**Background**

Steel service centres cut coiled sheet to length on lines that start with a decoiler. A crane can't thread a heavy coil onto the decoiler's mandrel. The line needs a coil loading car that runs on rails in a pit, takes the coil from the crane and brings it to the mandrel. The maker is a plate fabricator with its own machine shop. It will build 12 cars a year.

**Goals**

- Carry coils up to 7,000 kg, 1,000 to 1,600 mm in diameter, set down up to 150 mm off the car's middle along the rails.
- Bring the coil's eye to a mandrel axis 1,300 mm above the rail tops, release the coil and back out. Unload the same way.
- Raise, travel 3 m, lower and return in under 2 minutes; travel no faster than 10 m/min.
- Lift and hold 8,750 kg at acceptance.
- A raised coil stays up if a hose bursts or the current fails.
- Work for 15 years, 250 days a year, 30 coils a day, in scale dust and oil.

**Constraints**

- Rails: flat bars 40 mm wide, 478 mm apart inside. The pit's floor lies 500 mm below their tops.
- Length at most 1,900 mm; mass at most 900 kg, for a 1 t hoist.
- Supplies: 400 V three-phase, 230 V and 24 V for control, and oil at 15 l/min and 100 bar. All arrive in energy chains; supports for the chains' trough on the pit wall come with the car.
- Hold-to-run buttons stand out of reach of the car. Nips are guarded to ISO 13857.
- Works cost at most €15,000 per car.
- The maker has no foundry, and special tooling can't be recovered at this volume.

**Design reasoning**

**What the coil asks of the lift**

A full coil weighs 7,000 × 9.81 = 68.7 kN. Set 150 mm off centre, it tilts the saddle with 10.3 kN m. In a V of 150° its axis lies R/cos 15° above the V's root: 828 mm for the largest coil, 518 for the smallest. The root must therefore stand 472 to 782 mm above the rails. Contact is 800 × tan 15° = 214 mm out from the root, so each sloping plate is 250 wide.

**Lifting from below the deck**

The line already supplies oil, so a cylinder lifts. Standing on the deck, it would raise the lowered saddle by about 540 mm, and the largest coil would sit far above the mandrel. A scissor with a lying cylinder fits lower, but starting at 15° it needs 71.6/tan 15° = 267 kN. I hang an upright cylinder through the deck instead. Its stroke of 400 puts the V's root 418 to 818 mm above the rails.

The acceptance load with about 300 kg of saddle is 88.8 kN. A bore of 100 gives only 78.5 kN at 100 bar; 125 gives 123 kN. A full coil then takes 58 bar, and 15 l/min lifts at 20 mm/s.

The cylinder reaches 327 mm below the rail tops, so the car can't stand on its wheels on a flat floor. In store it stands upside down on its saddle. It is drawn that way, with z pointing down into the pit.

**Keeping the tilt off the rod**

If the rod also guided the saddle, 10.3 kN m on its diameter of 75 would mean about 250 MPa, and the gland would carry the couple. Two columns of 75, 720 apart, do the guiding. Each takes about 5.2 kN m, or 125 MPa. Ground C45 in bronze bushes costs less than rolling guides and tolerates scale if wiped and greased. The bushes' middles are 180 apart, which makes 29 kN a bush, about 8 MPa on the bronze between its grooves.

The rod does no guiding. Its end rocks on a spherical washer and slides on a thrust washer, so it can't fight the columns. The columns' feet are fitted 80 deep in welded blocks.

**A frame that is bored after welding**

The saddle is a box of S355 plate: two sloping plates, 30 mm walls, ribs, and a 50 mm seat for the rod. The carriage is a 25 mm deck with two 30 mm side plates and four webs. Rolled channels would need bosses welded in, because a 180 channel's 8 mm web can't hold a bearing 31 wide. Plate 30 thick is bored directly.

Square stays tie each guide tube to the nearest web and take the column's moment off the deck weld. Both weldments are stress relieved first. Then the column sockets, guide tubes, cylinder seat and bearing seats are machined, so welding distortion doesn't reach them. Castings would need patterns that 12 cars a year can't pay for.

**Wheels and axles**

With the coil 150 off, a wheel carries about 24 kN. The tread is 180 in diameter, with about 35 of its width on the rail: 24,000/(180 × 35) = 3.8 N/mm². Whether the rails bear that depends on their steel, which the buyer must name. The flanges leave 2 mm of play to each rail.

The wheels overhang the bearings by 81 mm, which gives 1.94 kN m on a journal of 55, or 119 MPa before the notch. Fifteen years mean some 600,000 loaded turns, so the axle is 42CrMo4 with ground fillets. Sealed spherical roller bearings follow its bending. Keyless locking assemblies hold the wheels, so they come off without a press.

**Fitting the drive between the rails**

A 750 W brake motor and a 40:1 worm box are standard units. A box on the axle would need a hollow shaft for 60 mm and the full 340 N m. A spur pair of 24:60 lets a smaller box do with 750 × 0.7/3.67 = 143 N m. The axle turns at 14 rpm, which is 7.9 m/min, with 340/0.09 = 3.8 kN at the rails.

Motor and box laid across the car would exceed the 320 between the side plates. They lie lengthways, and the side plates run on 80 beyond the deck, the far one to carry them. A ball bearing in the side plate, 29 behind the middle of the teeth, takes the tooth force. Pinion and ring gear are hobbed from 42CrMo4 and hardened.

Bare, the ring gear would pass the deck at 10 mm and the wheels' flanges at 3, and the treads would draw a foot in on the rails. So each wheel turns in a cover of 3 mm sheet, which two screws hold to the deck. It ends 4 above the rail and stands 5 outside it. Its slits to deck and side plate are at most 3 wide, and 7 at the corners where weld beads pass.

**Holding the coil, and lines that drag**

A pilot-operated check valve is bolted straight to the piston-side port, so no hose lies between it and the load. An orifice of 2.2 limits sinking. Pump flow into the rod side lowers the saddle at up to 250,000/7,854 = 32 mm/s. A spring brake holds the travel drive.

The hoses and the motor cable are clamped on two brackets, and a tie holds the control cable, so fittings take no pull. Two inductive switches stop the travel and a third reports the saddle down. The line's control allows travel only with the saddle down or the mandrel collapsed. Two steel arms with feet go on the pit wall for the chains' trough; in store they lean in the frame's bays.

**Making and buying**

Plates are laser-, plasma- or flame-cut. The barrel is drawn tube, finished and honed after its ports and flange are welded on. Shafts, wheels, caps and most cylinder parts are turned. Brackets are sawn angle or cut sheet. The wheels' covers are welded from cut and rolled sheet. Gearmotor, valve, bearings, locking assemblies, seals, sensors and fittings are bought.

**Order of assembly**

1. Weld, relieve, machine and paint saddle and frame.
2. Fix the columns in the saddle and lay the rod's washers in their pocket.
3. Press the bushes into the guide tubes, hone them and add the wipers.
4. Build and leak-test the cylinder, pass it through the deck and bolt it. Add pipe and valve.
5. Fit axles, bearings, caps, spacers and wheels.
6. Fit the gearmotor complete with its pinion, then the guard and the wheels' covers.
7. Lower the carriage over the columns and fasten the rod through the hole in the V. Connect, grease and bleed.

**Check against the brief**

- Load of 7,000 kg, 150 off centre: columns at 125 MPa by calculation, 156 under the acceptance load; normalised C45 yields at about 305. The guide tubes' welds are estimated below 150 MPa; to be tested, and their fatigue over 112,500 coils to be worked out.
- Mandrel height: met. 54 mm of lowering remains under the largest coil and 36 of lift above the smallest.
- Cycle: met by calculation. 18 + 23 + 12 + 23 s is about 76 s plus starting ramps, under the 120 allowed.
- Travel speed: met, 7.9 m/min against 10.
- 8,750 kg: 123 kN of push against 88.8, plus about 21 of friction in the bushes (at 0.15) if the load stands 150 off; to be tested.
- Coil held after a burst hose or loss of current: to be tested.
- Life: to be tested. The axle fillet roughly doubles the 119 MPa, which leaves a modest margin to the 350 or so that quenched and tempered 42CrMo4 of this size bears in reversed bending. The guides need grease weekly; how fast they and the open gears wear in scale dust isn't shown and needs a trial.
- Rails: met, 474 over the flanges between rails 478 apart. Pit depth: met; the lowered columns reach 402 below the rail tops, and the floor lies at 500.
- Length: met, 1,675 mm of at most 1,900.
- Mass: estimated at 710 to 780 kg with oil, under the 900 allowed; to be weighed.
- Supplies and trough supports: the car runs on the voltages and oil given, and brings two arms. But the motor needs a soft starter in the line's cabinet; that and the travel interlock are still to be agreed with the buyer.
- Guarding: missed in part. The pinion's nip is hooded, and covers close off the ring gear, the wheels' gaps to the deck and their nips on the rails from the ends and sides. From the pit, a hand still reaches gear and flanges under the covers' edges. The saddle closes to 80 from the deck and 35 from the guide tubes without a skirt. Safety there rests on the hold-to-run buttons. That isn't enough, because a hand can be drawn in or crushed: before release, the covers must be closed towards the pit, and a folding skirt must close off the space between saddle and deck over the whole stroke. Still to be worked out are how deep a cover may hang beside the rails, and a skirt that spans 480, folds into 80 and withstands oil, scale and the coils' edges. The model has neither.
- €15,000: not costed. Cut plate, plain bushes, one driven axle and standard drive units serve it; material, shop hours and bought units must be added up before release.

One more point is open: a blocked car can load the worm box with 286 N m, above its estimated rating of about 220, until the motor breaker trips. Unless the box's maker allows that peak, the drive needs a torque limiter or a larger box.

design.py (build123d, millimetres) builds the pieces and their assembly, and ends with product, the parts list, where each made piece names the folder of its shop programs. Its other words: bodies: what moves as one, the first standing still; joins: how the copies of a body hold; joints: a tree, each at 0 in the pose drawn; after: joints that move first; holds_by: the pair that keeps a setting, or hand, or load; stops: copies that meet at the end of a range; couples: gears, screws, belts and cables; followers: pushed along until they touch; springs: their two ends; cables: drawn only; order: each copy with the way it comes from, and how far; show: about six seconds of the product at work; along: threaded on before the wire is fixed; in_place: wound, tied or threaded where it sits; carries: the load of its use; yearly: how many are made in a year; spec: the ratings, loads, sizes and flows of such a product; drives: what moves each axis; tools: tool points with their payload; unit: two parts of one bought reducer or screw; harnesses: wires and cables with their ends, holds and runs, cut to length; fills: oil, gas, sand, potting or vacuum in a vessel, not drawn. Part 1 of 5:

FILE: design.py
"""Pit-type coil car for a 7 t decoiler. It is stored upside down: it stands on its saddle, wheels in the air."""
from math import acos, atan2, cos, degrees, dist, hypot, pi, radians, sin, sqrt, tan

from build123d import *


# ---------------------------------------------------------------- threads and screws
G38_D, G38_PITCH, G38_DEPTH = 16.66, 1.337, 14  # ISO 228 G3/8
PITCH = {4: 0.7, 6: 1, 8: 1.25, 10: 1.5, 12: 1.75, 16: 2, 24: 3, G38_D: G38_PITCH}
CORE = {4: 3.3, 6: 5, 8: 6.8, 10: 8.5, 12: 10.2, 16: 14, 24: 21, G38_D: 15.25}  # core holes
CLEAR = {4: 4.5, 6: 6.6, 8: 9, 10: 11, 16: 17.5, 24: 26}  # ISO 273, medium
CAP_HEAD = {4: (7, 3), 6: (10, 5), 8: (13, 6), 10: (16, 8), 12: (18, 10), 16: (24, 14), 24: (36, 19)}  # ISO 4762: head, key
OIL_WAY_D = 9
LEAD_IN = 1  # chamfer at the mouth of a seat
RELIEF_R, RELIEF_W = 0.8, 4  # undercut at a ground shoulder

# ---------------------------------------------------------------- saddle
SADDLE_L, SADDLE_W, SADDLE_H, WALL_T = 910, 450, 185, 30
VEE = 15  # slope of each coil plate
COIL_PLATE_W, COIL_PLATE_T = 250, 20
SCREW_WAY_D = 72  # the screws and washers of columns and rod go in through the V
VEE_Z = COIL_PLATE_W * sin(radians(VEE))
POCKET_Y = SADDLE_W / 2 - WALL_T
COLUMN_X = 360
BLOCK_L, BLOCK_W = 120, 125
BLOCK_H, COLUMN_SOCKET = 98, 80  # the fitted socket takes the moment of a coil at the saddle's very end, 7 kN m a column
END_WALL_X = COLUMN_X + BLOCK_L / 2
ROD_SEAT_L, ROD_SEAT_TOP = 255, 170
ROD_SEAT_T = 50  # it carries the cylinder's full push to the long walls
ROD_SEAT_Z = ROD_SEAT_TOP - ROD_SEAT_T
ROD_RECESS_D, ROD_RECESS_DEPTH, ROD_Z = 90, 7, 165
RIB_T, RIB_NOSE_X = 25, 90
RIB_START_X = 36  # the ribs run on under the rod seat
RIB_Z = VEE_Z + COIL_PLATE_T * cos(radians(VEE))
COLUMN_SCREW, COLUMN_TAP_DEPTH, COLUMN_WASHER = 16, 30, (17, 30, 3)  # it only keeps the column in its socket
# The rod only pushes: its end rocks on a spherical washer, whose seat slides on a thrust washer, so the columns alone guide the saddle.
BALL_WASHER, BALL_R, BALL_STACK = (37, 68, 14), 50, 23  # DIN 6319 C 37: bore, outside, height; its height with the seat
BALL_SEAT, BALL_SEAT_MOUTH, BALL_SEAT_ANGLE = (42, 68, 15), 60, 120  # DIN 6319 D 42
THRUST_WASHER, ROD_POCKET_D, ROD_HOLE_D = (48, 74, 2), 75, 44  # ISO 6525
ROD_POCKET_Z = ROD_Z - BALL_STACK - THRUST_WASHER[2]
ROD_SPIGOT_D, ROD_END_PLAY = 36, 0.7  # the rod's screw is tightened on the spigot, and leaves the saddle free
ROD_BACK_D, ROD_BACK_DEPTH = 68, 2  # spot face for the screw's washer, so that no raw plate sets that play
ROD_SPIGOT_H = ROD_Z - ROD_SEAT_Z - ROD_BACK_DEPTH + ROD_END_PLAY
ROD_SCREW, ROD_TAP_DEPTH, ROD_WASHER = 24, 48, (25, 60, 8)  # DIN 6340
WALL_SCREW, WALL_SCREWS_APART, WALL_SCREW_Z = 12, 55, 140  # when the saddle is taken off they hold a lifting lug
WALL_TAP_DEPTH = 19

# ---------------------------------------------------------------- carriage frame
DECK_L, DECK_W, DECK_T, DECK_TOP = 1270, 510, 25, 620
DECK_Z = DECK_TOP - DECK_T
SIDE_L, SIDE_H, SIDE_T, SIDE_CORNER = 1350, 180, 30, 30
SIDE_IN = 160
SIDE_OUT = SIDE_IN + SIDE_T
WEB_H, WEB_T, WEB_XS = 160, 25, (-430, -105, 105, 430)
SEAT_L, SEAT_T = 340, 25  # the cylinder's seat reaches under the webs and side plates
SEAT_Z = DECK_Z - SEAT_T
DECK_HOLE_D = 230  # it clears the port block and the seat's tapped holes
NOTCH_W, NOTCH_Y = 36, 120  # the port block passes here
SLING_SCREW, SLING_X, SLING_Y = 16, 560, 110  # four DIN 580 eye bolts lower the car into its pit
LEAD_Y, LEAD_WAY_W, LEAD_WAY_H = -105, 30, 30  # an arch in each web passes the sensors' leads

# ---------------------------------------------------------------- weld beads
BEAD_LEG, BEAD_CROWN = 6, 0.6
STITCH_L, STITCHES = 100, 5  # side plates to deck, from end to end
STITCH_XS = [(k / (STITCHES - 1) - 0.5) * (DECK_L - STITCH_L) for k in range(STITCHES)]
WALL_BEAD_L, SEAT_BEAD_L, NOSE_BEAD_L, RIB_BEAD_L, RIB_BEAD_X = 900, 250, 35, 50, 215

# ---------------------------------------------------------------- guides
COLUMN_D, COLUMN_PLAY, COLUMN_TOP = 75, 0.08, 885  # the bushes are honed to size once they are pressed in
COLUMN_FOOT_D = COLUMN_D - 0.02  # g6 in an H7 socket
COLUMN_L = COLUMN_TOP - SADDLE_H
CENTRE_D = 8
CENTRE_DEPTH = CENTRE_D / 2 / tan(radians(30))
TUBE_D, TUBE_WALL, TUBE_L, TUBE_TOP, TUBE_EDGE = 100, 10, 260, 810, 1.5
TUBE_Z = TUBE_TOP - TUBE_L
# Two square bars tie each tube to the web beside it. They make a closed box with both, which takes the column's moment off the weld in the deck.
STAY_W, STAY_L, STAY_Z = 20, 110, 630  # they start above the fillets on the deck
STAY_X = WEB_XS[-1] - (WEB_T + STAY_W) / 2
STAY_Y = sqrt((TUBE_D / 2) ** 2 - (STAY_X - STAY_W / 2 - COLUMN_X) ** 2) + STAY_W / 2
TUBE_RAW_BORE, TUBE_MOUTH_D = 75, 90  # the raw tube leaves 5 a side to bore from the bushes' seats after welding
BUSH_D, BUSH_L, BUSH_GRIP = 85, 60, 0.08
BUSH_GROOVE, BUSH_GROOVE_ZS = (77, 5), (17.5, 37.5)  # diameter and width
BUSH_FEED_W, BUSH_FEED_R = 4, 39
GUIDE_WIPER_H, GUIDE_WIPER_GRIP = 10, 0.3
WIPER_LIP_H, LIP_GRIP = 3, 1.2  # the lips of seals and wipers are so much smaller than their shafts
BUSH_SEAT_L = GUIDE_WIPER_H + BUSH_L
NIPPLE_THREAD, NIPPLE_PITCH = 10, 1  # DIN 71412
NIPPLE_Z, NIPPLE_SEAT, NIPPLE_SEAT_D = 715, 49, 16
NIPPLE_STUD_L, EXTENSION_TAP_DEPTH = 5.5, 8
EXTENSION_L, EXTENSION_HEX, EXTENSION_BORE, EXTENSION_HOLE_D = 160, 14, 4, 18  # the nipples stand outside the far side plate

# ---------------------------------------------------------------- lift cylinder
BARREL_D, ROD_D, CROWN_D, CROWN_H, CYLINDER_TOP = 150, 75, 140, 5, 1140
BORE, STROKE, STROKE_OUT = 125, 400, 330  # with the rod home, its flats stay outside the wiper
WORKING_BAR = 100
ROD_GROUND_D = ROD_D - 0.08  # f7 over the chrome
ROD_FLATS, ROD_FLATS_Z, ROD_FLATS_L = 54.8, 9, 26  # a spanner of 55 holds the rod against its screw and its nut
FLANGE_D, FLANGE_T, FLANGE_PCD, FLANGE_SCREWS, FLANGE_SCREW = 250, 25, 210, 8, 16
PILOT_D, PILOT_H, PILOT_PLAY = 170, 6, 0.1
FLANGE_BEVEL = 10  # the flange is welded last, in this groove only, and dressed flush under the gland's collar
STEADY_D, STEADY_L = 149.4, 27  # the lathe's steady runs on this band at the base end
BARREL_Z = SEAT_Z - FLANGE_T
BARREL_L = CYLINDER_TOP - CROWN_H - BARREL_Z
GLAND_THREAD, GLAND_PITCH, GLAND_THREAD_L = 135, 2, 26
BARREL_RELIEF, GLAND_RELIEF = (135.5, 5), (132, 5)  # DIN 76 thread reliefs: diameter, width
MOUTH_D, MOUTH_L = 127, 66  # the piston seal passes thread and port unsqueezed
GLAND_L, GLAND_NOSE_D, GLAND_NOSE_L, COLLAR_D, COLLAR_H = 65, 110, 14, 160, 12
GLAND_LOCK_R, GLAND_SCREW = 71.5, 6
SPANNER_PCD, SPANNER_HOLE_D = 110, 10  # one pin spanner fits base and gland
SPANNER_HOLE_DEPTH = 8
GLAND_RING_Z, GLAND_RING, GLAND_RING_GROOVE = 43, (121, 3.5), (121.4, 4.8)  # O-ring in an ISO 3601-2 groove
ROD_WIPER, ROD_GUIDE, ROD_SEAL, BACKUP_H = (83, 5), (80, 15), (90, 12), 2  # diameter and width
WIPER_MOUTH_D, SEAL_ROOM = 80.5, 1  # ISO 6195 A housing; room for the oil before the seal's lips
ROD_WIPER_Z, ROD_GUIDE_ZS, ROD_SEAL_Z = -10, (25, 45), 6  # from the barrel's mouth
PISTON_H, PISTON_PLAY, PISTON_PIN_D = 60, 0.6, 40
PISTON_SEAL, WEAR_BAND = (109.5, 6.3), (120, 15)  # ISO 7425-1 and ISO 10766 grooves
PISTON_SEAL_Z, WEAR_BAND_ZS, SEAL_SQUEEZE = 27, (5, 40), 1
ROD_THREAD, ROD_PITCH, ROD_THREAD_L, ROD_RELIEF = 36, 2, 46, (33, 5)
PIN_RING_Z, PIN_RING, PIN_RING_GROOVE = 20, (36, 2.5), (36, 3.4)  # O-ring in an ISO 3601-2 groove
PISTON_Z = BARREL_Z + GLAND_L + STROKE - STROKE_OUT
ROD_L = PISTON_Z - ROD_Z
BASE_Z = BARREL_Z + BARREL_L - GLAND_L
NUT_ROOM_D, NUT_ROOM_H, OIL_SLOT_W, OIL_SLOT_DEPTH = 72, 48, 12, 6
PORT_INSET, PORT_BLOCK_Y, PORT_BLOCK_W, PORT_BLOCK_H = 60, 100, 30, 32
PORT_BLOCK_DEPTH, PORT_BLOCK_EDGE, PORT_WAY_D, PORT_WAY_DEPTH = 40, 12, 10, 23
ROD_PORT_Z, BASE_PORT_Z = BARREL_Z + PORT_INSET, BARREL_Z + BARREL_L - PORT_INSET
PORT_BLOCK_Z = ROD_PORT_Z - PORT_BLOCK_EDGE
BOSS_D, BOSS_H, BOSS_Y, BOSS_SEAT_D = 28, 22, 73.5, 28.5  # the port boss stands in a spot face
WIRE_D, WIRE_Z, WIRE_END_L, WIRE_END_ANGLES = 1.6, 1080, 16, (-84, -74)  # binding wire round the barrel

# ---------------------------------------------------------------- load-holding valve and pipe
# Along the valve's bore, x is measured from the banjo's eye.
VALVE_XS, VALVE_W, VALVE_EDGE, VALVE_Z = (-134, 36), 40, 5, 1100
EYE_DROP = VALVE_Z - BASE_PORT_Z
EYE_D, EYE_BORE, EYE_GALLERY, SEAL_WASHER_T, STUD_L = 36, 17, (24, 14), 2, 11
BANJO_GRIP = VALVE_W + 2 * SEAL_WASHER_T
VALVE_Y = BOSS_Y + BOSS_H + BANJO_GRIP / 2
VALVE_OUT_X, VALVE_IN_X, VALVE_BORE, VALVE_WAY_D, VALVE_PLAY = -102, -45, 14, 12, 0.04
VALVE_SEAT_D, VALVE_SEAT_X, VALVE_SEAT_L = 8, -32, 4
POPPET_NOSE, POPPET_NECK_D, POPPET_NECK_L, POPPET_LIFT = 1, 10, 11, 6
POPPET_VENT_D, POPPET_VENT_Z, POPPET_BORE, POPPET_FLOOR = 4, 7, 5, 4
POPPET_L = VALVE_XS[1] - STUD_L - POPPET_LIFT - VALVE_SEAT_X
THROTTLE_X, THROTTLE_SEAT_Z, THROTTLE_L, THROTTLE_LUG_W = -26, -19, 33, 32  # the one-way throttle, between the check and the banjo's eye
THROTTLE_PLUG_Z = THROTTLE_SEAT_Z - THROTTLE_L - POPPET_LIFT - STUD_L
ORIFICE_D = 2.2  # 72 bar at 32 mm a second: a full coil (58 bar) can't outrun the pump
SPRING_D, SPRING_WIRE, SPRING_FREE, SPRING_ROOM_D, SPRING_ROOM_L = 10, 1, 36, 11, 12
SPRING_L = SPRING_ROOM_L + POPPET_LIFT + STUD_L
SPRING_X = VALVE_XS[1] - SPRING_L
SPOOL_XS, SPOOL_STROKE, SPOOL_GAP = (-92, -72), 5, 1  # pilot piston, three times the seat's area
SPOOL_STEM_D, SPOOL_TIP_D, SPOOL_TIP_L, SPOOL_TAIL_T, SPOOL_TAIL_L = 6, 3, 14, 2, 8
SPOOL_RING, SPOOL_RING_GROOVE = (11, 1.8), (11.2, 2.4)  # O-ring in an ISO 3601-2 groove
PIPE_D, PIPE_WALL, PIPE_BEND_R, PIPE_BEND, PIPE_LEG = 12, 1.5, 36, 45, 55
FITTING_SEAT, FITTING_H, FITTING_THREAD, FITTING_HEX, FITTING_HEX_H = 11, 30, 18, 22, 8  # ISO 8434-1 12L
UNION_L, UNION_STOP, UNION_HEX = 58, 14, 19  # ISO 8434-1 12L
RISER_L, RISER_SOCKET_D, RISER_SOCKET = 230, 12.2, 10  # the riser brings the union out beyond the frame, where spanners swing free
RISER_Z = PORT_BLOCK_Z + PORT_BLOCK_H - RISER_SOCKET
PIPE_Z = RISER_Z + RISER_L + UNION_STOP
PIPE_H = VALVE_Z - VALVE_W / 2 - FITTING_SEAT - PIPE_Z
PIPE_OFFSET, PIPE_TURN = hypot(VALVE_OUT_X, VALVE_Y - PORT_BLOCK_Y), degrees(atan2(VALVE_Y - PORT_BLOCK_Y, VALVE_OUT_X))

# ---------------------------------------------------------------- running gear
AXLE_X, AXLE_Z, AXLE_D, JOURNAL_D, AXLE_L = 510, 723, 60, 55, 540
BEARING_SEAT_D, WHEEL_SEAT_D = JOURNAL_D + 0.02, JOURNAL_D - 0.04  # shaft seat 22211, m5; locking shaft 55, h8
# Sealed spherical roller bearings, C0 127 kN: the cylinder's full push puts 32 to 44 kN on each, and they follow the axle as it bends.
BEARING_D, BEARING_W, BEARING_CORNER = 100, 31, 1.5  # 22211-2RS
INNER_RING_D, RACEWAY_D, ROLLERS_W, BEARING_SEAL_SINK = 65, 89, 25, 1
SHOULDER_D, SHOULDER_L, SHOULDER_RAMP = 64, 10, 6  # abutment of a 22211
BEARING_Y = SIDE_IN
CAP_D, CAP_T, CAP_PCD, CAP_SCREWS, CAP_SCREW = 140, 8, 120, 4, 6
CAP_SEAT_D, CAP_Y = 142, 188  # the caps' seats are faced in the welded frame, measured from its middle
END_PLAY = 0.25  # between each outer ring and its cap
CAP_RECESS = BEARING_Y + BEARING_W + END_PLAY - CAP_Y
CAP_RELIEF_D, CAP_RELIEF = 90, 1  # the cap touches the outer ring only
CAP_SINK_D = 2.24 * CAP_SCREW  # ISO 10642
SIDE_TAP_DEPTH, CAP_TAP_DEPTH = 13, 15
CAP_BORE = SHOULDER_D + 1
TREAD_D, TREAD_W, WHEEL_FLANGE_D, WHEEL_FLANGE_T = 180, 40, 200, 12
HUB_D, HUB_L, HUB_PLAY = 105, 16, 0.04
RAIL_GAUGE, FLANGE_PLAY = 478, 2  # the wheels measure 474 over their flanges, and run between flat rails 40 wide
WHEEL_Y = RAIL_GAUGE / 2 - FLANGE_PLAY - WHEEL_FLANGE_T - HUB_L
SPACER_L = WHEEL_Y - BEARING_Y - BEARING_W
WHEEL_W = HUB_L + WHEEL_FLANGE_T + TREAD_W
RECESS_D, RECESS_DEPTH = 96, 18
LOCK_D, LOCK_L, LOCK_FLANGE_D, LOCK_FLANGE_T = 85, 26, 91, 8  # locking assembly 55 x 85
LOCK_PCD, LOCK_SCREWS, LOCK_SCREW, LOCK_JACKS, LOCK_SLIT = 75, 8, 8, 4, 1.5
LOCK_STEP = 360 / LOCK_SCREWS
LOCK_CONE, LOCK_GAP, LOCK_GRIP = (59, 64), 2, 0.06
LOCK_SEAT_Z = WHEEL_W - RECESS_DEPTH - LOCK_L - 4
# Each wheel turns in a fixed cover, which ends close above the rail, ISO 13857
COVER_T, COVER_GAP, COVER_PLAY, COVER_Y = 3, 4, 5, 284  # sheet, gap to the rail, room round the flange, outer face from the car's middle
COVER_D = WHEEL_FLANGE_D + 2 * (COVER_PLAY + COVER_T)
COVER_TAB_L, COVER_TAB_Y, COVER_SCREW, COVER_SCREW_AT, COVER_SCREW_Y = 130, 225, 6, 45, 240

# ---------------------------------------------------------------- travel drive
MODULE, GEAR_TEETH, PRESSURE_ANGLE, BACKLASH = 3, 60, 20, 0.15
PINION_TEETH, PINION_FILLET, GEAR_FILLET = 24, 1.3, 1
GEAR_W, GEAR_FACE = 27, 24
GEAR_RECESS_D, GEAR_BOSS_D = 150, 160
GEAR_PCD, GEAR_SCREWS, GEAR_SCREW, GEAR_TAP_DEPTH = 130, 6, 10, 17
SINK_D, SINK_H = 15, 8.6  # DIN 974 counterbore for M8
GEAR_Y = WHEEL_Y + HUB_L - GEAR_W
GEAR_CENTRES, GEAR_SLANT = MODULE * (GEAR_TEETH + PINION_TEETH) / 2, 6
PINION_X, PINION_Z = -AXLE_X - GEAR_CENTRES * cos(radians(GEAR_SLANT)), AXLE_Z - GEAR_CENTRES * sin(radians(GEAR_SLANT))
PINION_W, PINION_NECK_D = GEAR_FACE + 2, 48  # the neck is the abutment of a 6208
# A ball bearing in the side plate, close behind the teeth, takes their force. It floats in its bore, and the pinion passes through that bore.
PINION_BEARING, PINION_BEARING_CORNER = (40, 80, 18), 1  # 6208-2RS: bore, outside, width
PINION_RING_D, PINION_BALL_D = 53, 12
PINION_SEAT_D, PINION_STEP_Z, PINION_STEP_R = PINION_BEARING[0] + 0.01, 4, 4  # shaft seat 6208, k5; a ground fillet leads up to it
PINION_SPACER_BORE = 34
GUARD_T, GUARD_BEND_R, GUARD_H, GUARD_HALF, GUARD_FOOT = 2, 2, 38, 44, 69  # pinion guard
GUARD_GAP, GUARD_ROOF_NOSE = 3, 32  # it stays so far from the teeth and the wheel's flange, ISO 13857
GUARD_SCREW, GUARD_SCREW_AT, GUARD_SCREW_BACK, GUARD_HOLE_D = 6, 59, 24, 7
GUARD_NOSE = round(GEAR_CENTRES - sqrt((MODULE * (GEAR_TEETH + 2) / 2 + GUARD_GAP) ** 2 - GUARD_HALF ** 2), 1)
GUARD_NOSE_H = WHEEL_Y + HUB_L - SIDE_OUT - GUARD_GAP
# worm box 075
WORM_CENTRES, WORM_RATIO, BOX_FACE, BOX_SPIGOT_D, BOX_PCD, BOX_SCREW = 75, 40, 57, 95, 115, 8
SLEEVE_BORE, SLEEVE_D, SLEEVE_L, BOX_SEAL_D, BOX_SEAL_SINK = 28, 45, 120, 62, 4
BOX_D, BOX_W, WORM_CASE_D, BOX_INPUT, BOX_END, BELL_L = 170, 92, 74, 112.5, 102, 14
SIDE_COVER_H, SIDE_BOSS_D, SIDE_LUG_PCD, SIDE_LUG_D, SIDE_LUG_TURN = 5, 76, 148, 13, 8
WORM_BOSS_D, WORM_BOSS_L, END_COVER_D, END_COVER_T, END_COVER_PCD = 82, 56, 78, 7, 62
OIL_PLUG_X, OIL_PLUG_D, OIL_PAD_D, BOX_PLATE_TURN, BOX_PLATE_ANGLE = 62, 18, 28, 28, 50
BOX_PAD_D, BOX_TAPS, BOX_TAP_DEPTH, BOX_WALL, WORM_END = 133, 8, 17, 8, 92
BOX_SCREWS = 5  # in those of its eight holes that the wheel leaves free
WORM_D, WORM_TIP_D, WORM_L, WORM_WHEEL_D, WORM_WHEEL_W = 30, 40, 70, 109, 28
BOX_SEAT_D, BOX_SEAT_DEPTH = 138, 2  # the gearbox's seat is faced in the welded frame, measured from its middle like the caps' seats
BOX_RECESS = BOX_SEAT_DEPTH + 3.5  # floor of the recess for its spigot
BOX_Y = SIDE_IN + BOX_SEAT_DEPTH - BOX_FACE
PINION_SHAFT_D, PINION_SHAFT_L = SLEEVE_BORE - 0.02, SLEEVE_L - 2  # keyed shaft 28, g6
PINION_NECK_L = GEAR_Y - (PINION_W - GEAR_FACE) / 2 - BOX_Y - SLEEVE_L / 2
PINION_SHOULDER_Z = SIDE_OUT - BOX_Y - SLEEVE_L / 2
PINION_SPACER_L = PINION_SHOULDER_Z - PINION_BEARING[2]
KEY_W, KEY_H, KEY_L, KEY_DEPTH, KEY_ROOT_R = 8, 7, 80, 4, 0.5  # DIN 6885
KEY_GRIP = 0.03  # the keyway is P9
END_WASHER_D, END_WASHER_T, PINION_SCREW, PINION_TAP_DEPTH, PINION_CENTRE_D = 42, 8, 10, 24, 13
END_SINK_D = 2.24 * PINION_SCREW  # ISO 10642
# IEC 80 frame with the reduced flange and shaft end, which are those of IEC 71 B5
MOTOR_FLANGE_D, MOTOR_FLANGE_T, MOTOR_NECK_D = 160, 10, 100
MOTOR_PCD, MOTOR_SPIGOT_D, MOTOR_SPIGOT_H, MOTOR_HOLE_D, MOTOR_STUD, MOTOR_STUD_L = 130, 110, 3.5, 10, 8, 30
MOTOR_WASHER_T = 2  # DIN 25201 wedge lock washers
MOTOR_SHAFT_D, MOTOR_SHAFT_L, MOTOR_KEY_W, MOTOR_KEY_L = 14, 30, 5, 22
MOTOR_WATTS, MOTOR_RPM, WORM_EFFICIENCY, SPUR_EFFICIENCY = 750, 1400, 0.7, 0.95
BRAKE_TORQUE = 4  # N m: it stops a full car with 4.3 kN, which the driven wheels grip
ROTOR_D, ROTOR_L = 70, 80
STATOR_D, FIN_D, FIN_T, FIN_PITCH, SHIELD_D = 140, 166, 3, 10, 156
SHIELD_FROM, STATOR_FROM, STATOR_TO, COWL_FROM, MOTOR_L, COWL_D = 28, 40, 154, 168, 292, 170
FINS, TIE_RIB_W, LUG_W, LUG_L = 10, 10, 12, 32
RATING_D, RATING_TO, RATING_L, RATING_FROM_ANGLE, RATING_ANGLE, RATING_T = 167, 117, 66, 155, 30, 0.6  # rating plate
GRILLE_PITCH, GRILLE_HOLE, GRILLE_D = 16, 10, 105
COWL_T, COWL_BEAD_H, COWL_BEAD_ANGLE = 1.5, 3, 16
BRAKE_D, BRAKE_TO, ROTOR_SHAFT_D = 115, 250, 20
FAN_D, FAN_HUB_D, FAN_W, FAN_T, FAN_BLADES, FAN_TO = 124, 36, 26, 2, 9, 282
TERMINAL_BOX, TERMINAL_AT, TERMINAL_FLOOR, TERMINAL_RIM, TERMINAL_WALL = 104, 96, 74, 128, 4
LID_T, LID_CORNER, LID_SCREW, LID_SCREW_AT, LID_BOSS_D, MOTOR_TAP_DEPTH = 5, 8, 4, 45, 12, 12
GASKET_T, GASKET_SQUEEZE = 1.2, 0.2
CABLE_D, CABLE_GLAND_THREAD, CABLE_AT, CABLE_DROP = 17, 25, 82, 104
STUD_ATS, STUD_ROWS, BOARD_DROP = (76, 92, 108), (20, 36), 90  # terminal board
EARTH_AT, BRAKE_AT, LUG_T, STUD_H = 58, 130, 0.8, 8
BOND_SCREW, BOND_X, BOND_Z, BOND_AT, BOND_DROP = 6, -690, 670, 125, 116  # earth bond from motor to frame
LOCK_WASHER_T, LID_WASHER_T = 0.7, 0.5  # DIN 6798: the lid's bite through its paint; the earth lugs lie on bare metal
MOTOR_X, MOTOR_Z = PINION_X - BOX_INPUT, PINION_Z + WORM_CENTRES

# ---------------------------------------------------------------- limit switches
# One at each end of the car meets a flag in the pit and stops the travel; one in the deck reports that the saddle is down.
SENSOR_THREAD, SENSOR_PITCH, SENSOR_L, SENSOR_BOOT = 18, 1, 80, 8  # IEC 60947-5-2, M18 x 1
SENSOR_NUT, SENSOR_NUT_H, SENSOR_HOLE_D, SENSOR_GAP = 24, 4, 18.5, 4
LIFT_SENSOR_X, LIFT_SENSOR_Z = -275, SADDLE_H + STROKE_OUT + SENSOR_GAP  # it faces a rib
LIFT_SENSOR_L = 100  # its lead leaves above the deck
TRAVEL_SENSOR_INSET, TRAVEL_SENSOR_OFF, TRAVEL_SENSOR_Z = 45, 26, 770  # from the side plate's end and face
TRAVEL_SENSOR_XS = (DECK_L / 2 - SIDE_L + TRAVEL_SENSOR_INSET, DECK_L / 2 - TRAVEL_SENSOR_INSET)
BRACKET_T, BRACKET_BEND_R, BRACKET_W, BRACKET_LEG, BRACKET_CORNER, BRACKET_Z = 4, 4, 56, 45, 5, 750
BRACKET_SCREW, BRACKET_HOLE_D, BRACKET_SCREWS_APART, BRACKET_SCREW_DROP = 6, 7, 34, 30
JUNCTION_L, JUNCTION_W, JUNCTION_H, JUNCTION_X, JUNCTION_Y = 140, 30, 18, -600, -80
JUNCTION_SCREWS_APART, SOCKET_PITCH, SOCKET_D, SOCKET_H, SOCKET_THREAD = 128, 22, 15, 4, 12  # IEC 61076-2-101, M12
SOCKET_CUP_D, SOCKET_DEPTH, TRUNK_H = 8.2, 9, 12
SOCKET_YS, TRUNK_Y = [k * SOCKET_PITCH for k in (-1, 0, 1, 2)], -2 * SOCKET_PITCH
TIE_XS, TIE_MOUNT_L, TIE_MOUNT_W, TIE_MOUNT_H, TIE_FLOOR = (-460, -320, -70, 70, 340, 480), 16, 22, 9, 3.5
DECK_SCREW, DECK_TAP_DEPTH, LEAD_D = 4, 10, 4.7
CONTROL_D, CONTROL_TIE_X, CONTROL_TIE_Z = 5.5, -685, 648  # a tie takes the control cable's pull off its plug

# ---------------------------------------------------------------- anchors of the trailing lines
# Hoses and cables come from the pit in two energy chains. Each chain's end link is bolted to a bracket, and a clamp behind it takes the lines' pull.
ANCHOR_SCREW, ANCHOR_TAP_DEPTH, LINK_SCREW, LINK_HOLES_APART, LINK_INSET = 10, 20, 8, 40, 15
CLAMP_W, CLAMP_COVER_T = 30, 3  # DIN 3015
HOSE_CLAMP_L, HOSE_CLAMP_H, HOSE_CLAMP_BORE, HOSES_APART, HOSE_CLAMP_SCREW = 53, 26, 16, 29, 8  # DIN 3015-3 group 2, for DN 10 hoses
CABLE_CLAMP_L, CABLE_CLAMP_H, CABLE_CLAMP_BORE, CABLE_SCREWS_APART, CABLE_CLAMP_SCREW = 42, 33, 16, 26, 6  # DIN 3015-1 group 2
ANGLE_L, ANGLE_H, ANGLE_W, ANGLE_T, ANGLE_X, ANGLE_TOP = 120, 160, 80, 10, -70, 905  # the hoses reach it from the valve in a U of radius 90
ANGLE_SCREWS_APART, ANGLE_SCREW_Z, HOSE_CLAMP_INSET = 80, 770, 20
OUTRIGGER_W, OUTRIGGER_T, OUTRIGGER_XS, OUTRIGGER_YS = 70, 8, (-598, -690, -715, -795), (-122, -89)  # root, two knees and tip
OUTRIGGER_SCREW_X, OUTRIGGER_SCREWS_APART, CABLE_CLAMP_X = -616, 40, -745

# ---------------------------------------------------------------- bolt-on arms of the hose carrier
# In store each stands in the near corner of a bay and leans on the far side plate. In use their feet are bolted to the pit's wall
ARM_L, ARM_W, ARM_T = 420, 105, 25
ARM_CORNER, TROUGH_SCREW, TROUGH_YS = 10, 10, (30, 90)  # the trough of the pit's energy chains is bolted on their free ends
FOOT_L, FOOT_W, FOOT_T, FOOT_CORNER, FOOT_HOLE_D, FOOT_HOLES = 120, 110, 12, 20, 14, 80
ARMS = ((140, 0), (-237, 21))  # x of the corner that stands on the deck, and the skew
ARM_LEAN = degrees(atan2(SIDE_H, 2 * SIDE_IN))
for _ in range(4):  # the arm's thickness holds its foot off the near plate
    ARM_LEAN = degrees(atan2(SIDE_H, 2 * SIDE_IN - ARM_T * sin(radians(ARM_LEAN))))

UP = (Align.CENTER, Align.CENTER, Align.MIN)
DOWN = (Align.CENTER, Align.CENTER, Align.MAX)


# ================================================================ helpers
def section(*corners):
    """Half section of a turned piece, from corners (diameter, z) or (diameter, z, radius)."""
    with BuildSketch(Plane.XZ) as half:
        Polygon(*[(d / 2, z) for d, z, *_ in corners], align=None)
        for d, z, radius in [corner for corner in corners if len(corner) == 3]:
            fillet(half.vertices().sort_by_distance((d / 2, z, 0))[0], radius)
    return half.sketch


def undercut(d, z, way):
    """Corners of the relief at a shoulder, from the shoulder to the seat, which lies toward way."""
    floor = d - 2 * RELIEF_R
    return [(floor, z, RELIEF_R), (floor, z + way * RELIEF_W / 3), (d, z + way * RELIEF_W)]


def band(bore, outside, z, width):
    """Half section of a plain ring or groove."""
    return section((bore, z), (outside, z), (outside, z + width), (bore, z + width))


def circle_of(pcd, count, start=0):
    """Places on a bolt circle."""
    turns = [radians(start + k * 360 / count) for k in range(count)]
    return [(pcd / 2 * cos(a), pcd / 2 * sin(a)) for a in turns]


def drilled(d, depth):
    """A blind hole, from z = 0 down, with the drill's point."""
    with BuildPart() as hole:
        revolve(section((0, 0), (0, -depth - 0.3 * d), (d, -depth), (d, 0)), Axis.Z)
    return hole.part


def core_depth(d, depth):
    return depth + 3 * PITCH[d]


def blind_tap(d, depth):
    """A blind tapped hole, from z = 0 down, with the core drill's run-out and point."""
    core = drilled(CORE[d], core_depth(d, depth))
    with BuildPart() as hole:
        add(core)
        Cylinder(d / 2, depth, align=DOWN)
    return hole.part


def hexagon(across, z=0):
    with BuildSketch(Plane.XY.offset(z)) as flats:
        RegularPolygon(across / 2, 6, major_radius=False)
    return flats.sketch


def tooth_gaps(teeth, root_fillet, z=0):
    """The gaps between involute spur teeth, with a tooth on +x."""
    pitch_r = MODULE * teeth / 2
    base_r, root_r, out_r = pitch_r * cos(radians(PRESSURE_ANGLE)), pitch_r - 1.25 * MODULE, pitch_r + 1.1 * MODULE
    low_r = max(base_r, root_r)

    def involute(r):
        angle = acos(min(base_r / r, 1))
        return tan(angle) - angle

    def point(side, r):
        half = (pi * MODULE / 2 + BACKLASH) / (2 * pitch_r) - involute(pitch_r) + involute(r)
        return r * cos(side * half), r * sin(side * half)

    with BuildSketch() as gap:
        with BuildLine():
            for side in (-1, 1):
                for start, end in ((low_r, pitch_r), (pitch_r, out_r)):
                    ThreePointArc(*[point(side, r) for r in (start, (start + end) / 2, end)])
                if low_r > root_r:
                    Line(point(side, root_r), point(side, low_r))
            for r in (root_r, out_r):
                ThreePointArc(*[point(side, r) for side in (-1, 0, 1)])
        make_face()
        fillet(gap.vertices().sort_by(Axis.X)[:2], root_fillet)
    with BuildSketch(Plane.XY.offset(z)) as gaps:
        with PolarLocations(0, teeth, 180 / teeth):
            add(gap.sketch)
    return gaps.sketch


def vee_back(y):
    """Height of the coil plates' back, from the saddle's rim."""
    return VEE_Z + COIL_PLATE_T / cos(radians(VEE)) - abs(y) * tan(radians(VEE)) - SADDLE_H


FLANGE_HOLES = circle_of(FLANGE_PCD, FLANGE_SCREWS, 22.5)
CAP_HOLES = circle_of(CAP_PCD, CAP_SCREWS, 45)
LOCK_HOLES = circle_of(LOCK_PCD, LOCK_SCREWS)
GEAR_HOLES = circle_of(GEAR_PCD, GEAR_SCREWS)
BOX_HOLES = circle_of(BOX_PCD, BOX_TAPS, -90)[:BOX_SCREWS]  # as on the far side plate: x points away from the axle
MOTOR_HOLES = circle_of(MOTOR_PCD, 4, 45)
GLAND_HOLES, BASE_HOLES = circle_of(SPANNER_PCD, 4, 45), circle_of(SPANNER_PCD, 2, 90)
GUARD_HOLES = [tuple(Vector(GUARD_SCREW_BACK, side * GUARD_SCREW_AT).rotate(Axis.Z, -GEAR_SLANT))[:2] for side in (-1, 1)]
WALL_HOLES = [(side * WALL_SCREWS_APART / 2, WALL_SCREW_Z - SADDLE_H) for side in (-1, 1)]
SLING_HOLES = [(a * SLING_X, b * SLING_Y) for a in (-1, 1) for b in (-1, 1)]
TIE_HOLES = [(x, LEAD_Y) for x in TIE_XS]
TUBE_ENDS = [Location((0, 0, 0), (180, 0, 0)), Location((0, 0, TUBE_L))]
JUNCTION_HOLES = [(JUNCTION_X, JUNCTION_Y + side * JUNCTION_SCREWS_APART / 2) for side in (-1, 1)]
BRACKET_HOLES = [(x + side * BRACKET_SCREWS_APART / 2, BRACKET_Z - BRACKET_SCREW_DROP) for x in TRAVEL_SENSOR_XS for side in (-1, 1)]
ANGLE_HOLES = [(ANGLE_X + side * ANGLE_SCREWS_APART / 2, ANGLE_SCREW_Z) for side in (-1, 1)]
HOSE_CLAMP_AT = (HOSE_CLAMP_INSET - ANGLE_L / 2, -ANGLE_W / 2)
HOSE_LINK_HOLES = [(ANGLE_L / 2 - LINK_INSET, (side * LINK_HOLES_APART - ANGLE_W - ANGLE_T) / 2) for side in (-1, 1)]
OUTRIGGER_HOLES = [(OUTRIGGER_SCREW_X, OUTRIGGER_YS[0] + side * OUTRIGGER_SCREWS_APART / 2) for side in (-1, 1)]
CABLE_CLAMP_HOLES = [(CABLE_CLAMP_X, OUTRIGGER_YS[1] + side * CABLE_SCREWS_APART / 2) for side in (-1, 1)]
CABLE_LINK_HOLES = [(OUTRIGGER_XS[-1] + LINK_INSET, OUTRIGGER_YS[1] + side * LINK_HOLES_APART / 2) for side in (-1, 1)]
TROUGH_HOLES = [(ARM_W / 2, y) for y in TROUGH_YS]
COVER_HOLES = [(x + a * COVER_SCREW_AT, b * COVER_SCREW_Y) for x in (-AXLE_X, AXLE_X) for b in (-1, 1) for a in (-1, 1)]
# grooves: diameter, width, z of the lower flank
GLAND_BORE_GROOVES = [(*ROD_WIPER, ROD_WIPER_Z), (ROD_SEAL[0], BACKUP_H + ROD_SEAL[1] + SEAL_ROOM, ROD_SEAL_Z - BACKUP_H),
                      *[(*ROD_GUIDE, z) for z in ROD_GUIDE_ZS]]
GLAND_GROOVES = [(*GLAND_RELIEF, 0), (*GLAND_RING_GROOVE, GLAND_RING_Z - GLAND_RING_GROOVE[1] / 2)]
PISTON_GROOVES = [*[(*WEAR_BAND, z) for z in WEAR_BAND_ZS], (*PISTON_SEAL, PISTON_SEAL_Z)]
ROD_GROOVES = [(*PIN_RING_GROOVE, ROD_L + PIN_RING_Z - PIN_RING_GROOVE[1] / 2), (*ROD_RELIEF, ROD_L + PISTON_H - ROD_RELIEF[1])]
BUSH_GROOVES = [(*BUSH_GROOVE, z) for z in BUSH_GROOVE_ZS]
STUDS = [(STUD_ROWS[0], -EARTH_AT), *[(row, -at) for row in STUD_ROWS for at in STUD_ATS]]
GRILLE = [(i * GRILLE_PITCH, k * GRILLE_PITCH) for i in range(-3, 4) for k in range(-3, 4)]
LID_HOLES = [(a * LID_SCREW_AT, b * LID_SCREW_AT) for a in (-1, 1) for b in (-1, 1)]


# ================================================================ saddle
def make_coil_plate():
    with BuildPart() as plate:
        with BuildSketch():
            Rectangle(SADDLE_L, COIL_PLATE_W, align=(Align.CENTER, Align.MIN))
            with GridLocations(COLUMN_X, 0, 3, 1):
                Circle(SCREW_WAY_D / 2, mode=Mode.SUBTRACT)
        extrude(amount=COIL_PLATE_T)
    return plate.part


def make_long_wall():
    """Outer face up; its lower edge is bevelled to lie on the coil plate."""
    with BuildPart() as wall:
        with BuildSketch(Plane.YZ):
            Polygon((0, 0), (0, WALL_T), (vee_back(SADDLE_W / 2), WALL_T), (vee_back(POCKET_Y), 0), align=None)
        extrude(amount=SADDLE_L / 2, both=True)
    return wall.part


def end_wall_plate(rim=0):
    with BuildPart() as plate:
        with BuildSketch():
            Polygon((-POCKET_Y, rim), *[(y, vee_back(y)) for y in (-POCKET_Y, 0, POCKET_Y)], (POCKET_Y, rim), align=None)
        extrude(amount=WALL_T)
    return plate.part


def make_end_wall():
    """Outer face up."""
    plate, tap = end_wall_plate(), blind_tap(WALL_SCREW, WALL_TAP_DEPTH)
    with BuildPart() as wall:
        add(plate)
        with Locations(*[(x, y, WALL_T) for x, y in WALL_HOLES]):
            add(tap, mode=Mode.SUBTRACT)
    return wall.part


def make_rib():
    """Its slot takes the edge of the rod seat."""
    end, slot = COLUMN_X - BLOCK_L / 2, ROD_SEAT_L / 2
    with BuildPart() as rib:
        with BuildSketch():
            corners = [(RIB_START_X, RIB_Z), (end, RIB_Z), (end, SADDLE_H), (RIB_NOSE_X, SADDLE_H),
                       (RIB_NOSE_X, ROD_SEAT_TOP + 0.5), (slot + 0.5, ROD_SEAT_TOP + 0.5), (slot + 0.5, ROD_SEAT_Z), (RIB_START_X, ROD_SEAT_Z)]
            Polygon(*[(x, z - RIB_Z) for x, z in corners], align=None)
        extrude(amount=RIB_T)
    return rib.part


def make_column_block():
    with BuildPart() as block:
        Box(BLOCK_L, BLOCK_W, BLOCK_H, align=UP)
        with Locations((0, 0, BLOCK_H)):
            Hole(CLEAR[COLUMN_SCREW] / 2)
            CounterSinkHole(COLUMN_D / 2, COLUMN_D / 2 + LEAD_IN, COLUMN_SOCKET, 90)
    return block.part


def make_rod_seat():
    with BuildPart() as seat:
        Box(ROD_SEAT_L, 2 * POCKET_Y, ROD_SEAT_T, align=UP)
        with Locations((0, 0, ROD_SEAT_T)):
            CounterBoreHole(ROD_HOLE_D / 2, ROD_POCKET_D / 2, ROD_SEAT_TOP - ROD_POCKET_Z)
            Hole(ROD_RECESS_D / 2, ROD_RECESS_DEPTH)
        Cylinder(ROD_BACK_D / 2, ROD_BACK_DEPTH, align=UP, mode=Mode.SUBTRACT)
    return seat.part


def make_column():
    d, tap = COLUMN_D - COLUMN_PLAY, blind_tap(COLUMN_SCREW, COLUMN_TAP_DEPTH)
    with BuildPart() as column:
        revolve(section((0, -COLUMN_SOCKET), (d - 2, -COLUMN_SOCKET), (COLUMN_FOOT_D, 3 - COLUMN_SOCKET), (COLUMN_FOOT_D, 0), (d, 0),
                        (d, COLUMN_L - 3), (d - 2, COLUMN_L), (CENTRE_D, COLUMN_L), (0, COLUMN_L - CENTRE_DEPTH)), Axis.Z)
        with Locations(Location((0, 0, -COLUMN_SOCKET), (180, 0, 0))):
            add(tap, mode=Mode.SUBTRACT)
    return column.part


def make_bead(length, angle=90):
    """A fillet weld along x, in a corner that opens from +y through the angle."""
    toe = (BEAD_LEG * cos(radians(angle)), BEAD_LEG * sin(radians(angle)))
    with BuildPart() as bead:
        with BuildSketch(Plane.YZ):
            with BuildLine():
                Polyline((BEAD_LEG, 0), (0, 0), toe)
                SagittaArc(toe, (BEAD_LEG, 0), BEAD_CROWN)
            make_face()
        extrude(amount=length / 2, both=True)
    return bead.part


# ================================================================ carriage frame
def deck_plate():
    with BuildPart() as plate:
        with BuildSketch():
            Rectangle(DECK_L, DECK_W)
            Circle(DECK_HOLE_D / 2, mode=Mode.SUBTRACT)
            with GridLocations(2 * COLUMN_X, 0, 2, 1):
                Circle(TUBE_D / 2 + 0.2, mode=Mode.SUBTRACT)
        extrude(amount=DECK_T)
    return plate.part


def make_deck():
    """It is tapped for eye bolts, the saddle's sensor, the junction box, the mounts of the leads, the cable's bracket and the wheels' covers."""
    plate, tap, cover_tap = deck_plate(), blind_tap(DECK_SCREW, DECK_TAP_DEPTH), blind_tap(COVER_SCREW, SIDE_TAP_DEPTH)
    with BuildPart() as deck:
        add(plate)
        with Locations(*SLING_HOLES):
            Hole(SLING_SCREW / 2)
        with Locations(*OUTRIGGER_HOLES):
            Hole(ANCHOR_SCREW / 2)
        with Locations((LIFT_SENSOR_X, 0)):
            Hole(SENSOR_THREAD / 2)
        with Locations(*[Location((x, y, 0), (180, 0, 0)) for x, y in COVER_HOLES]):
            add(cover_tap, mode=Mode.SUBTRACT)
        with Locations(*[(x, y, DECK_T) for x, y in TIE_HOLES + JUNCTION_HOLES]):
            add(tap, mode=Mode.SUBTRACT)
    return deck.part


def side_blank(hand):
    """Outer face up; hand is the way along x in which the motor's end lies."""
    with BuildPart() as plate:
        with BuildSketch() as outline:
            with Locations((hand * (SIDE_L - DECK_L) / 2, SIDE_H / 2)):
                Rectangle(SIDE_L, SIDE_H)
            chamfer([v for v in outline.vertices() if v.Y > 1 or v.X * hand > 0], SIDE_CORNER)  # the corners that stand free
        extrude(amount=SIDE_T)
    return plate.part


def side_plate(hand):
    """A side plate with its two bearing seats, which are bored through."""
    blank, tap = side_blank(hand), blind_tap(CAP_SCREW, CAP_TAP_DEPTH)
    with BuildPart() as plate:
        add(blank)
        with Locations(*[(x, AXLE_Z - DECK_TOP, CAP_Y - SIDE_IN) for x in (-AXLE_X, AXLE_X)]):
            Cylinder(CAP_SEAT_D / 2, SIDE_T, align=UP, mode=Mode.SUBTRACT)
            CounterSinkHole(BEARING_D / 2, BEARING_D / 2 + LEAD_IN, counter_sink_angle=90)  # housing seat 22211, H7
            with Locations(*CAP_HOLES):
                add(tap, mode=Mode.SUBTRACT)
    return plate.part


def make_near_side_plate():
    """It has the earth screw, the sensors' brackets and the control cable's tie on its inner face."""
    tie_tap = blind_tap(DECK_SCREW, DECK_TAP_DEPTH)
    plain, earth_tap, bracket_tap = side_plate(-1), blind_tap(BOND_SCREW, SIDE_TAP_DEPTH), blind_tap(BRACKET_SCREW, SIDE_TAP_DEPTH)
    with BuildPart() as plate:
        add(plain)
        with Locations(Location((BOND_X, BOND_Z - DECK_TOP, 0), (180, 0, 0))):
            add(earth_tap, mode=Mode.SUBTRACT)
        with Locations(*[Location((x, z - DECK_TOP, 0), (180, 0, 0)) for x, z in BRACKET_HOLES]):
            add(bracket_tap, mode=Mode.SUBTRACT)
        with Locations(Location((CONTROL_TIE_X, CONTROL_TIE_Z - DECK_TOP, 0), (180, 0, 0))):
            add(tie_tap, mode=Mode.SUBTRACT)
    return plate.part

def make_far_side_plate():
    """It carries the gearbox on its inner face and the pinion's guard and the hoses' bracket on its outer one."""
    plain, tap, anchor_tap = side_plate(1), blind_tap(GUARD_SCREW, SIDE_TAP_DEPTH), blind_tap(ANCHOR_SCREW, ANCHOR_TAP_DEPTH)
    with BuildPart() as plate:
        add(plain)
        with Locations(*[(x, NIPPLE_Z - DECK_TOP) for x in (-COLUMN_X, COLUMN_X)]):
            Hole(EXTENSION_HOLE_D / 2)
        with Locations(*[(-x, z - DECK_TOP, SIDE_T) for x, z in ANGLE_HOLES]):
            add(anchor_tap, mode=Mode.SUBTRACT)
        with Locations((-PINION_X, PINION_Z - DECK_TOP, 0)):
            with Locations(Location((0, 0, BOX_RECESS), (180, 0, 0))):  # housing seat 6208, H7
                CounterSinkHole(PINION_BEARING[1] / 2, PINION_BEARING[1] / 2 + LEAD_IN, counter_sink_angle=90)
            Cylinder(BOX_SEAT_D / 2, BOX_SEAT_DEPTH, align=UP, mode=Mode.SUBTRACT)
            Cylinder(BOX_SPIGOT_D / 2, BOX_RECESS, align=UP, mode=Mode.SUBTRACT)  # worm box 075 spigot
            with Locations(*[(x, y, SIDE_T) for x, y in BOX_HOLES]):
                CounterBoreHole(CLEAR[BOX_SCREW] / 2, SINK_D / 2, SINK_H)
            with Locations(*[(x, y, SIDE_T) for x, y in GUARD_HOLES]):
                add(tap, mode=Mode.SUBTRACT)
    return plate.part


def make_web():
    with BuildPart() as web:
        with BuildSketch():
            Rectangle(2 * SIDE_IN, WEB_H, align=(Align.CENTER, Align.MIN))
            with Locations((LEAD_Y, 0)):
                SlotOverall(2 * LEAD_WAY_H, LEAD_WAY_W, rotation=90, mode=Mode.SUBTRACT)
        extrude(amount=WEB_T)
    return web.part


def seat_plate(bore, thickness):
    with BuildPart() as plate:
        with BuildSketch():
            RectangleRounded(SEAT_L, SEAT_L, 30)
            Circle(bore / 2, mode=Mode.SUBTRACT)
            RectangleRounded(NOTCH_W, NOTCH_Y, 12, align=(Align.CENTER, Align.MIN), mode=Mode.SUBTRACT)
        extrude(amount=thickness)
    return plate.part


def make_cylinder_seat():
    """The cylinder's flange bears on its face at z = 0."""
    plate = seat_plate(PILOT_D, SEAT_T)
    with BuildPart() as seat:
        add(plate)
        with Locations(*FLANGE_HOLES):
            Hole(FLANGE_SCREW / 2)
    return seat.part


def tube_blank():
    with BuildPart() as blank:
        Cylinder(TUBE_D / 2, TUBE_L, align=UP)
        chamfer(blank.edges().filter_by(GeomType.CIRCLE), TUBE_EDGE)
        with Locations(*TUBE_ENDS):
            CounterSinkHole(TUBE_RAW_BORE / 2, TUBE_MOUTH_D / 2, counter_sink_angle=90)
    return blank.part


def make_guide_tube():
    blank = tube_blank()
    with BuildPart() as tube:
        add(blank)
        with Locations(*TUBE_ENDS):
            CounterBoreHole(TUBE_D / 2 - TUBE_WALL, BUSH_D / 2, BUSH_SEAT_L)
        with Locations(Location((0, NIPPLE_SEAT, NIPPLE_Z - TUBE_Z), (-90, 0, 0))):
            Cylinder(NIPPLE_THREAD / 2, 2 * TUBE_WALL, align=DOWN, mode=Mode.SUBTRACT)
            Cylinder(NIPPLE_SEAT_D / 2, TUBE_WALL, align=UP, mode=Mode.SUBTRACT)  # spot face
    return tube.part


def make_tube_stay():
    """One face lies on the web; one edge meets the guide tube, and leaves a groove for the weld."""
    with BuildPart() as stay:
        Box(STAY_W, STAY_W, STAY_L, align=UP)
    return stay.part


def make_guide_bush():
    """A groove along the bore's unloaded side leads the grease from the tube to two ring grooves."""
    d = BUSH_D + BUSH_GRIP
    with BuildPart() as bush:
        revolve(section((COLUMN_D + 2, 0), (d - 1, 0), (d, 2), (d, BUSH_L), (COLUMN_D + 2, BUSH_L),
                        (COLUMN_D, BUSH_L - 1), (COLUMN_D, 1)), Axis.Z)
        for floor, width, z in BUSH_GROOVES:
            revolve(band(0, floor, z, width), Axis.Z, mode=Mode.SUBTRACT)
        Box(BUSH_FEED_W, BUSH_FEED_R, BUSH_L, align=(Align.CENTER, Align.MIN, Align.MIN), mode=Mode.SUBTRACT)
    return bush.part


def arm_plate():
    with BuildPart() as plate:
        Box(ARM_W, ARM_L, ARM_T, align=Align.MIN)
        fillet(plate.edges().filter_by(Axis.Z).group_by(Axis.Y)[0], ARM_CORNER)
    return plate.part


def make_arm():
    plate = arm_plate()
    with BuildPart() as arm:
        add(plate)
        with Locations(*TROUGH_HOLES):
            Hole(CLEAR[TROUGH_SCREW] / 2)
    return arm.part


def foot_plate():
    with BuildPart() as plate:
        with BuildSketch() as outline:
            Rectangle(FOOT_L, FOOT_W)
            chamfer(outline.vertices().group_by(Axis.X)[-1], FOOT_CORNER)
        extrude(amount=FOOT_T)
    return plate.part


def make_arm_foot():
    plate = foot_plate()
    with BuildPart() as foot:
        add(plate)
        with GridLocations(0, FOOT_HOLES, 1, 2):
            Hole(FOOT_HOLE_D / 2)
    return foot.part


# ================================================================ lift cylinder
def mouth_corners(thread_d):
    """A cone behind the thread leads the seals into the mouth, another into the bore."""
    cone_z = GLAND_THREAD_L + BARREL_RELIEF[1]
    return [(GLAND_THREAD + 1, 0), (thread_d, (GLAND_THREAD + 1 - thread_d) / 2), (thread_d, cone_z), (MOUTH_D + 4, cone_z), (MOUTH_D, cone_z + 7),
            (MOUTH_D, MOUTH_L), (BORE, MOUTH_L + 4)]


def make_barrel():
    """Its two mouths are alike."""
    (relief_d, relief_w), middle = BARREL_RELIEF, BARREL_L / 2
    with BuildPart() as barrel:
        revolve(section(*mouth_corners(GLAND_THREAD)[::-1], (BARREL_D, 0), (BARREL_D, middle), (BORE, middle)), Axis.Z)
        revolve(band(0, relief_d, GLAND_THREAD_L, relief_w), Axis.Z, mode=Mode.SUBTRACT)
        mirror(about=Plane.XY.offset(middle))
        revolve(band(STEADY_D, BARREL_D, BARREL_L - STEADY_L, STEADY_L), Axis.Z, mode=Mode.SUBTRACT)
        with Locations(*[Location((0, 0, z - BARREL_Z), (-90, 0, 0)) for z in (ROD_PORT_Z, BASE_PORT_Z)]):
            Cylinder(OIL_WAY_D / 2, BARREL_D, align=UP, mode=Mode.SUBTRACT)
        with Locations(Location((0, BOSS_Y, BASE_PORT_Z - BARREL_Z), (-90, 0, 0))):
            Cylinder(BOSS_SEAT_D / 2, BOSS_H, align=UP, mode=Mode.SUBTRACT)  # spot face
    return barrel.part


def plug_corners():
    """What base and gland have in the barrel's mouth: thread, seat of the O-ring, and a nose that stops the piston."""
    seat, nose_z = MOUTH_D - 0.1, GLAND_L - GLAND_NOSE_L
    return [(GLAND_THREAD, 0), (GLAND_THREAD, GLAND_THREAD_L - 1.5), (GLAND_THREAD - 3, GLAND_THREAD_L), (seat, GLAND_THREAD_L),
            (seat, nose_z - 2), (seat - 1.5, nose_z), (GLAND_NOSE_D, nose_z), (GLAND_NOSE_D, GLAND_L - 1), (GLAND_NOSE_D - 2, GLAND_L)]


def base_blank():
    with BuildPart() as blank:
        revolve(section((0, -CROWN_H), (CROWN_D - 1, -CROWN_H), (CROWN_D, 0.5 - CROWN_H), (CROWN_D, 0), *plug_corners(),
                        (NUT_ROOM_D + 2, GLAND_L), (NUT_ROOM_D, GLAND_L - 1), (NUT_ROOM_D, GLAND_L - NUT_ROOM_H, 2), (0, GLAND_L - NUT_ROOM_H)), Axis.Z)
        for floor, width, z in GLAND_GROOVES:
            revolve(band(floor, CROWN_D, z, width), Axis.Z, mode=Mode.SUBTRACT)
    return blank.part
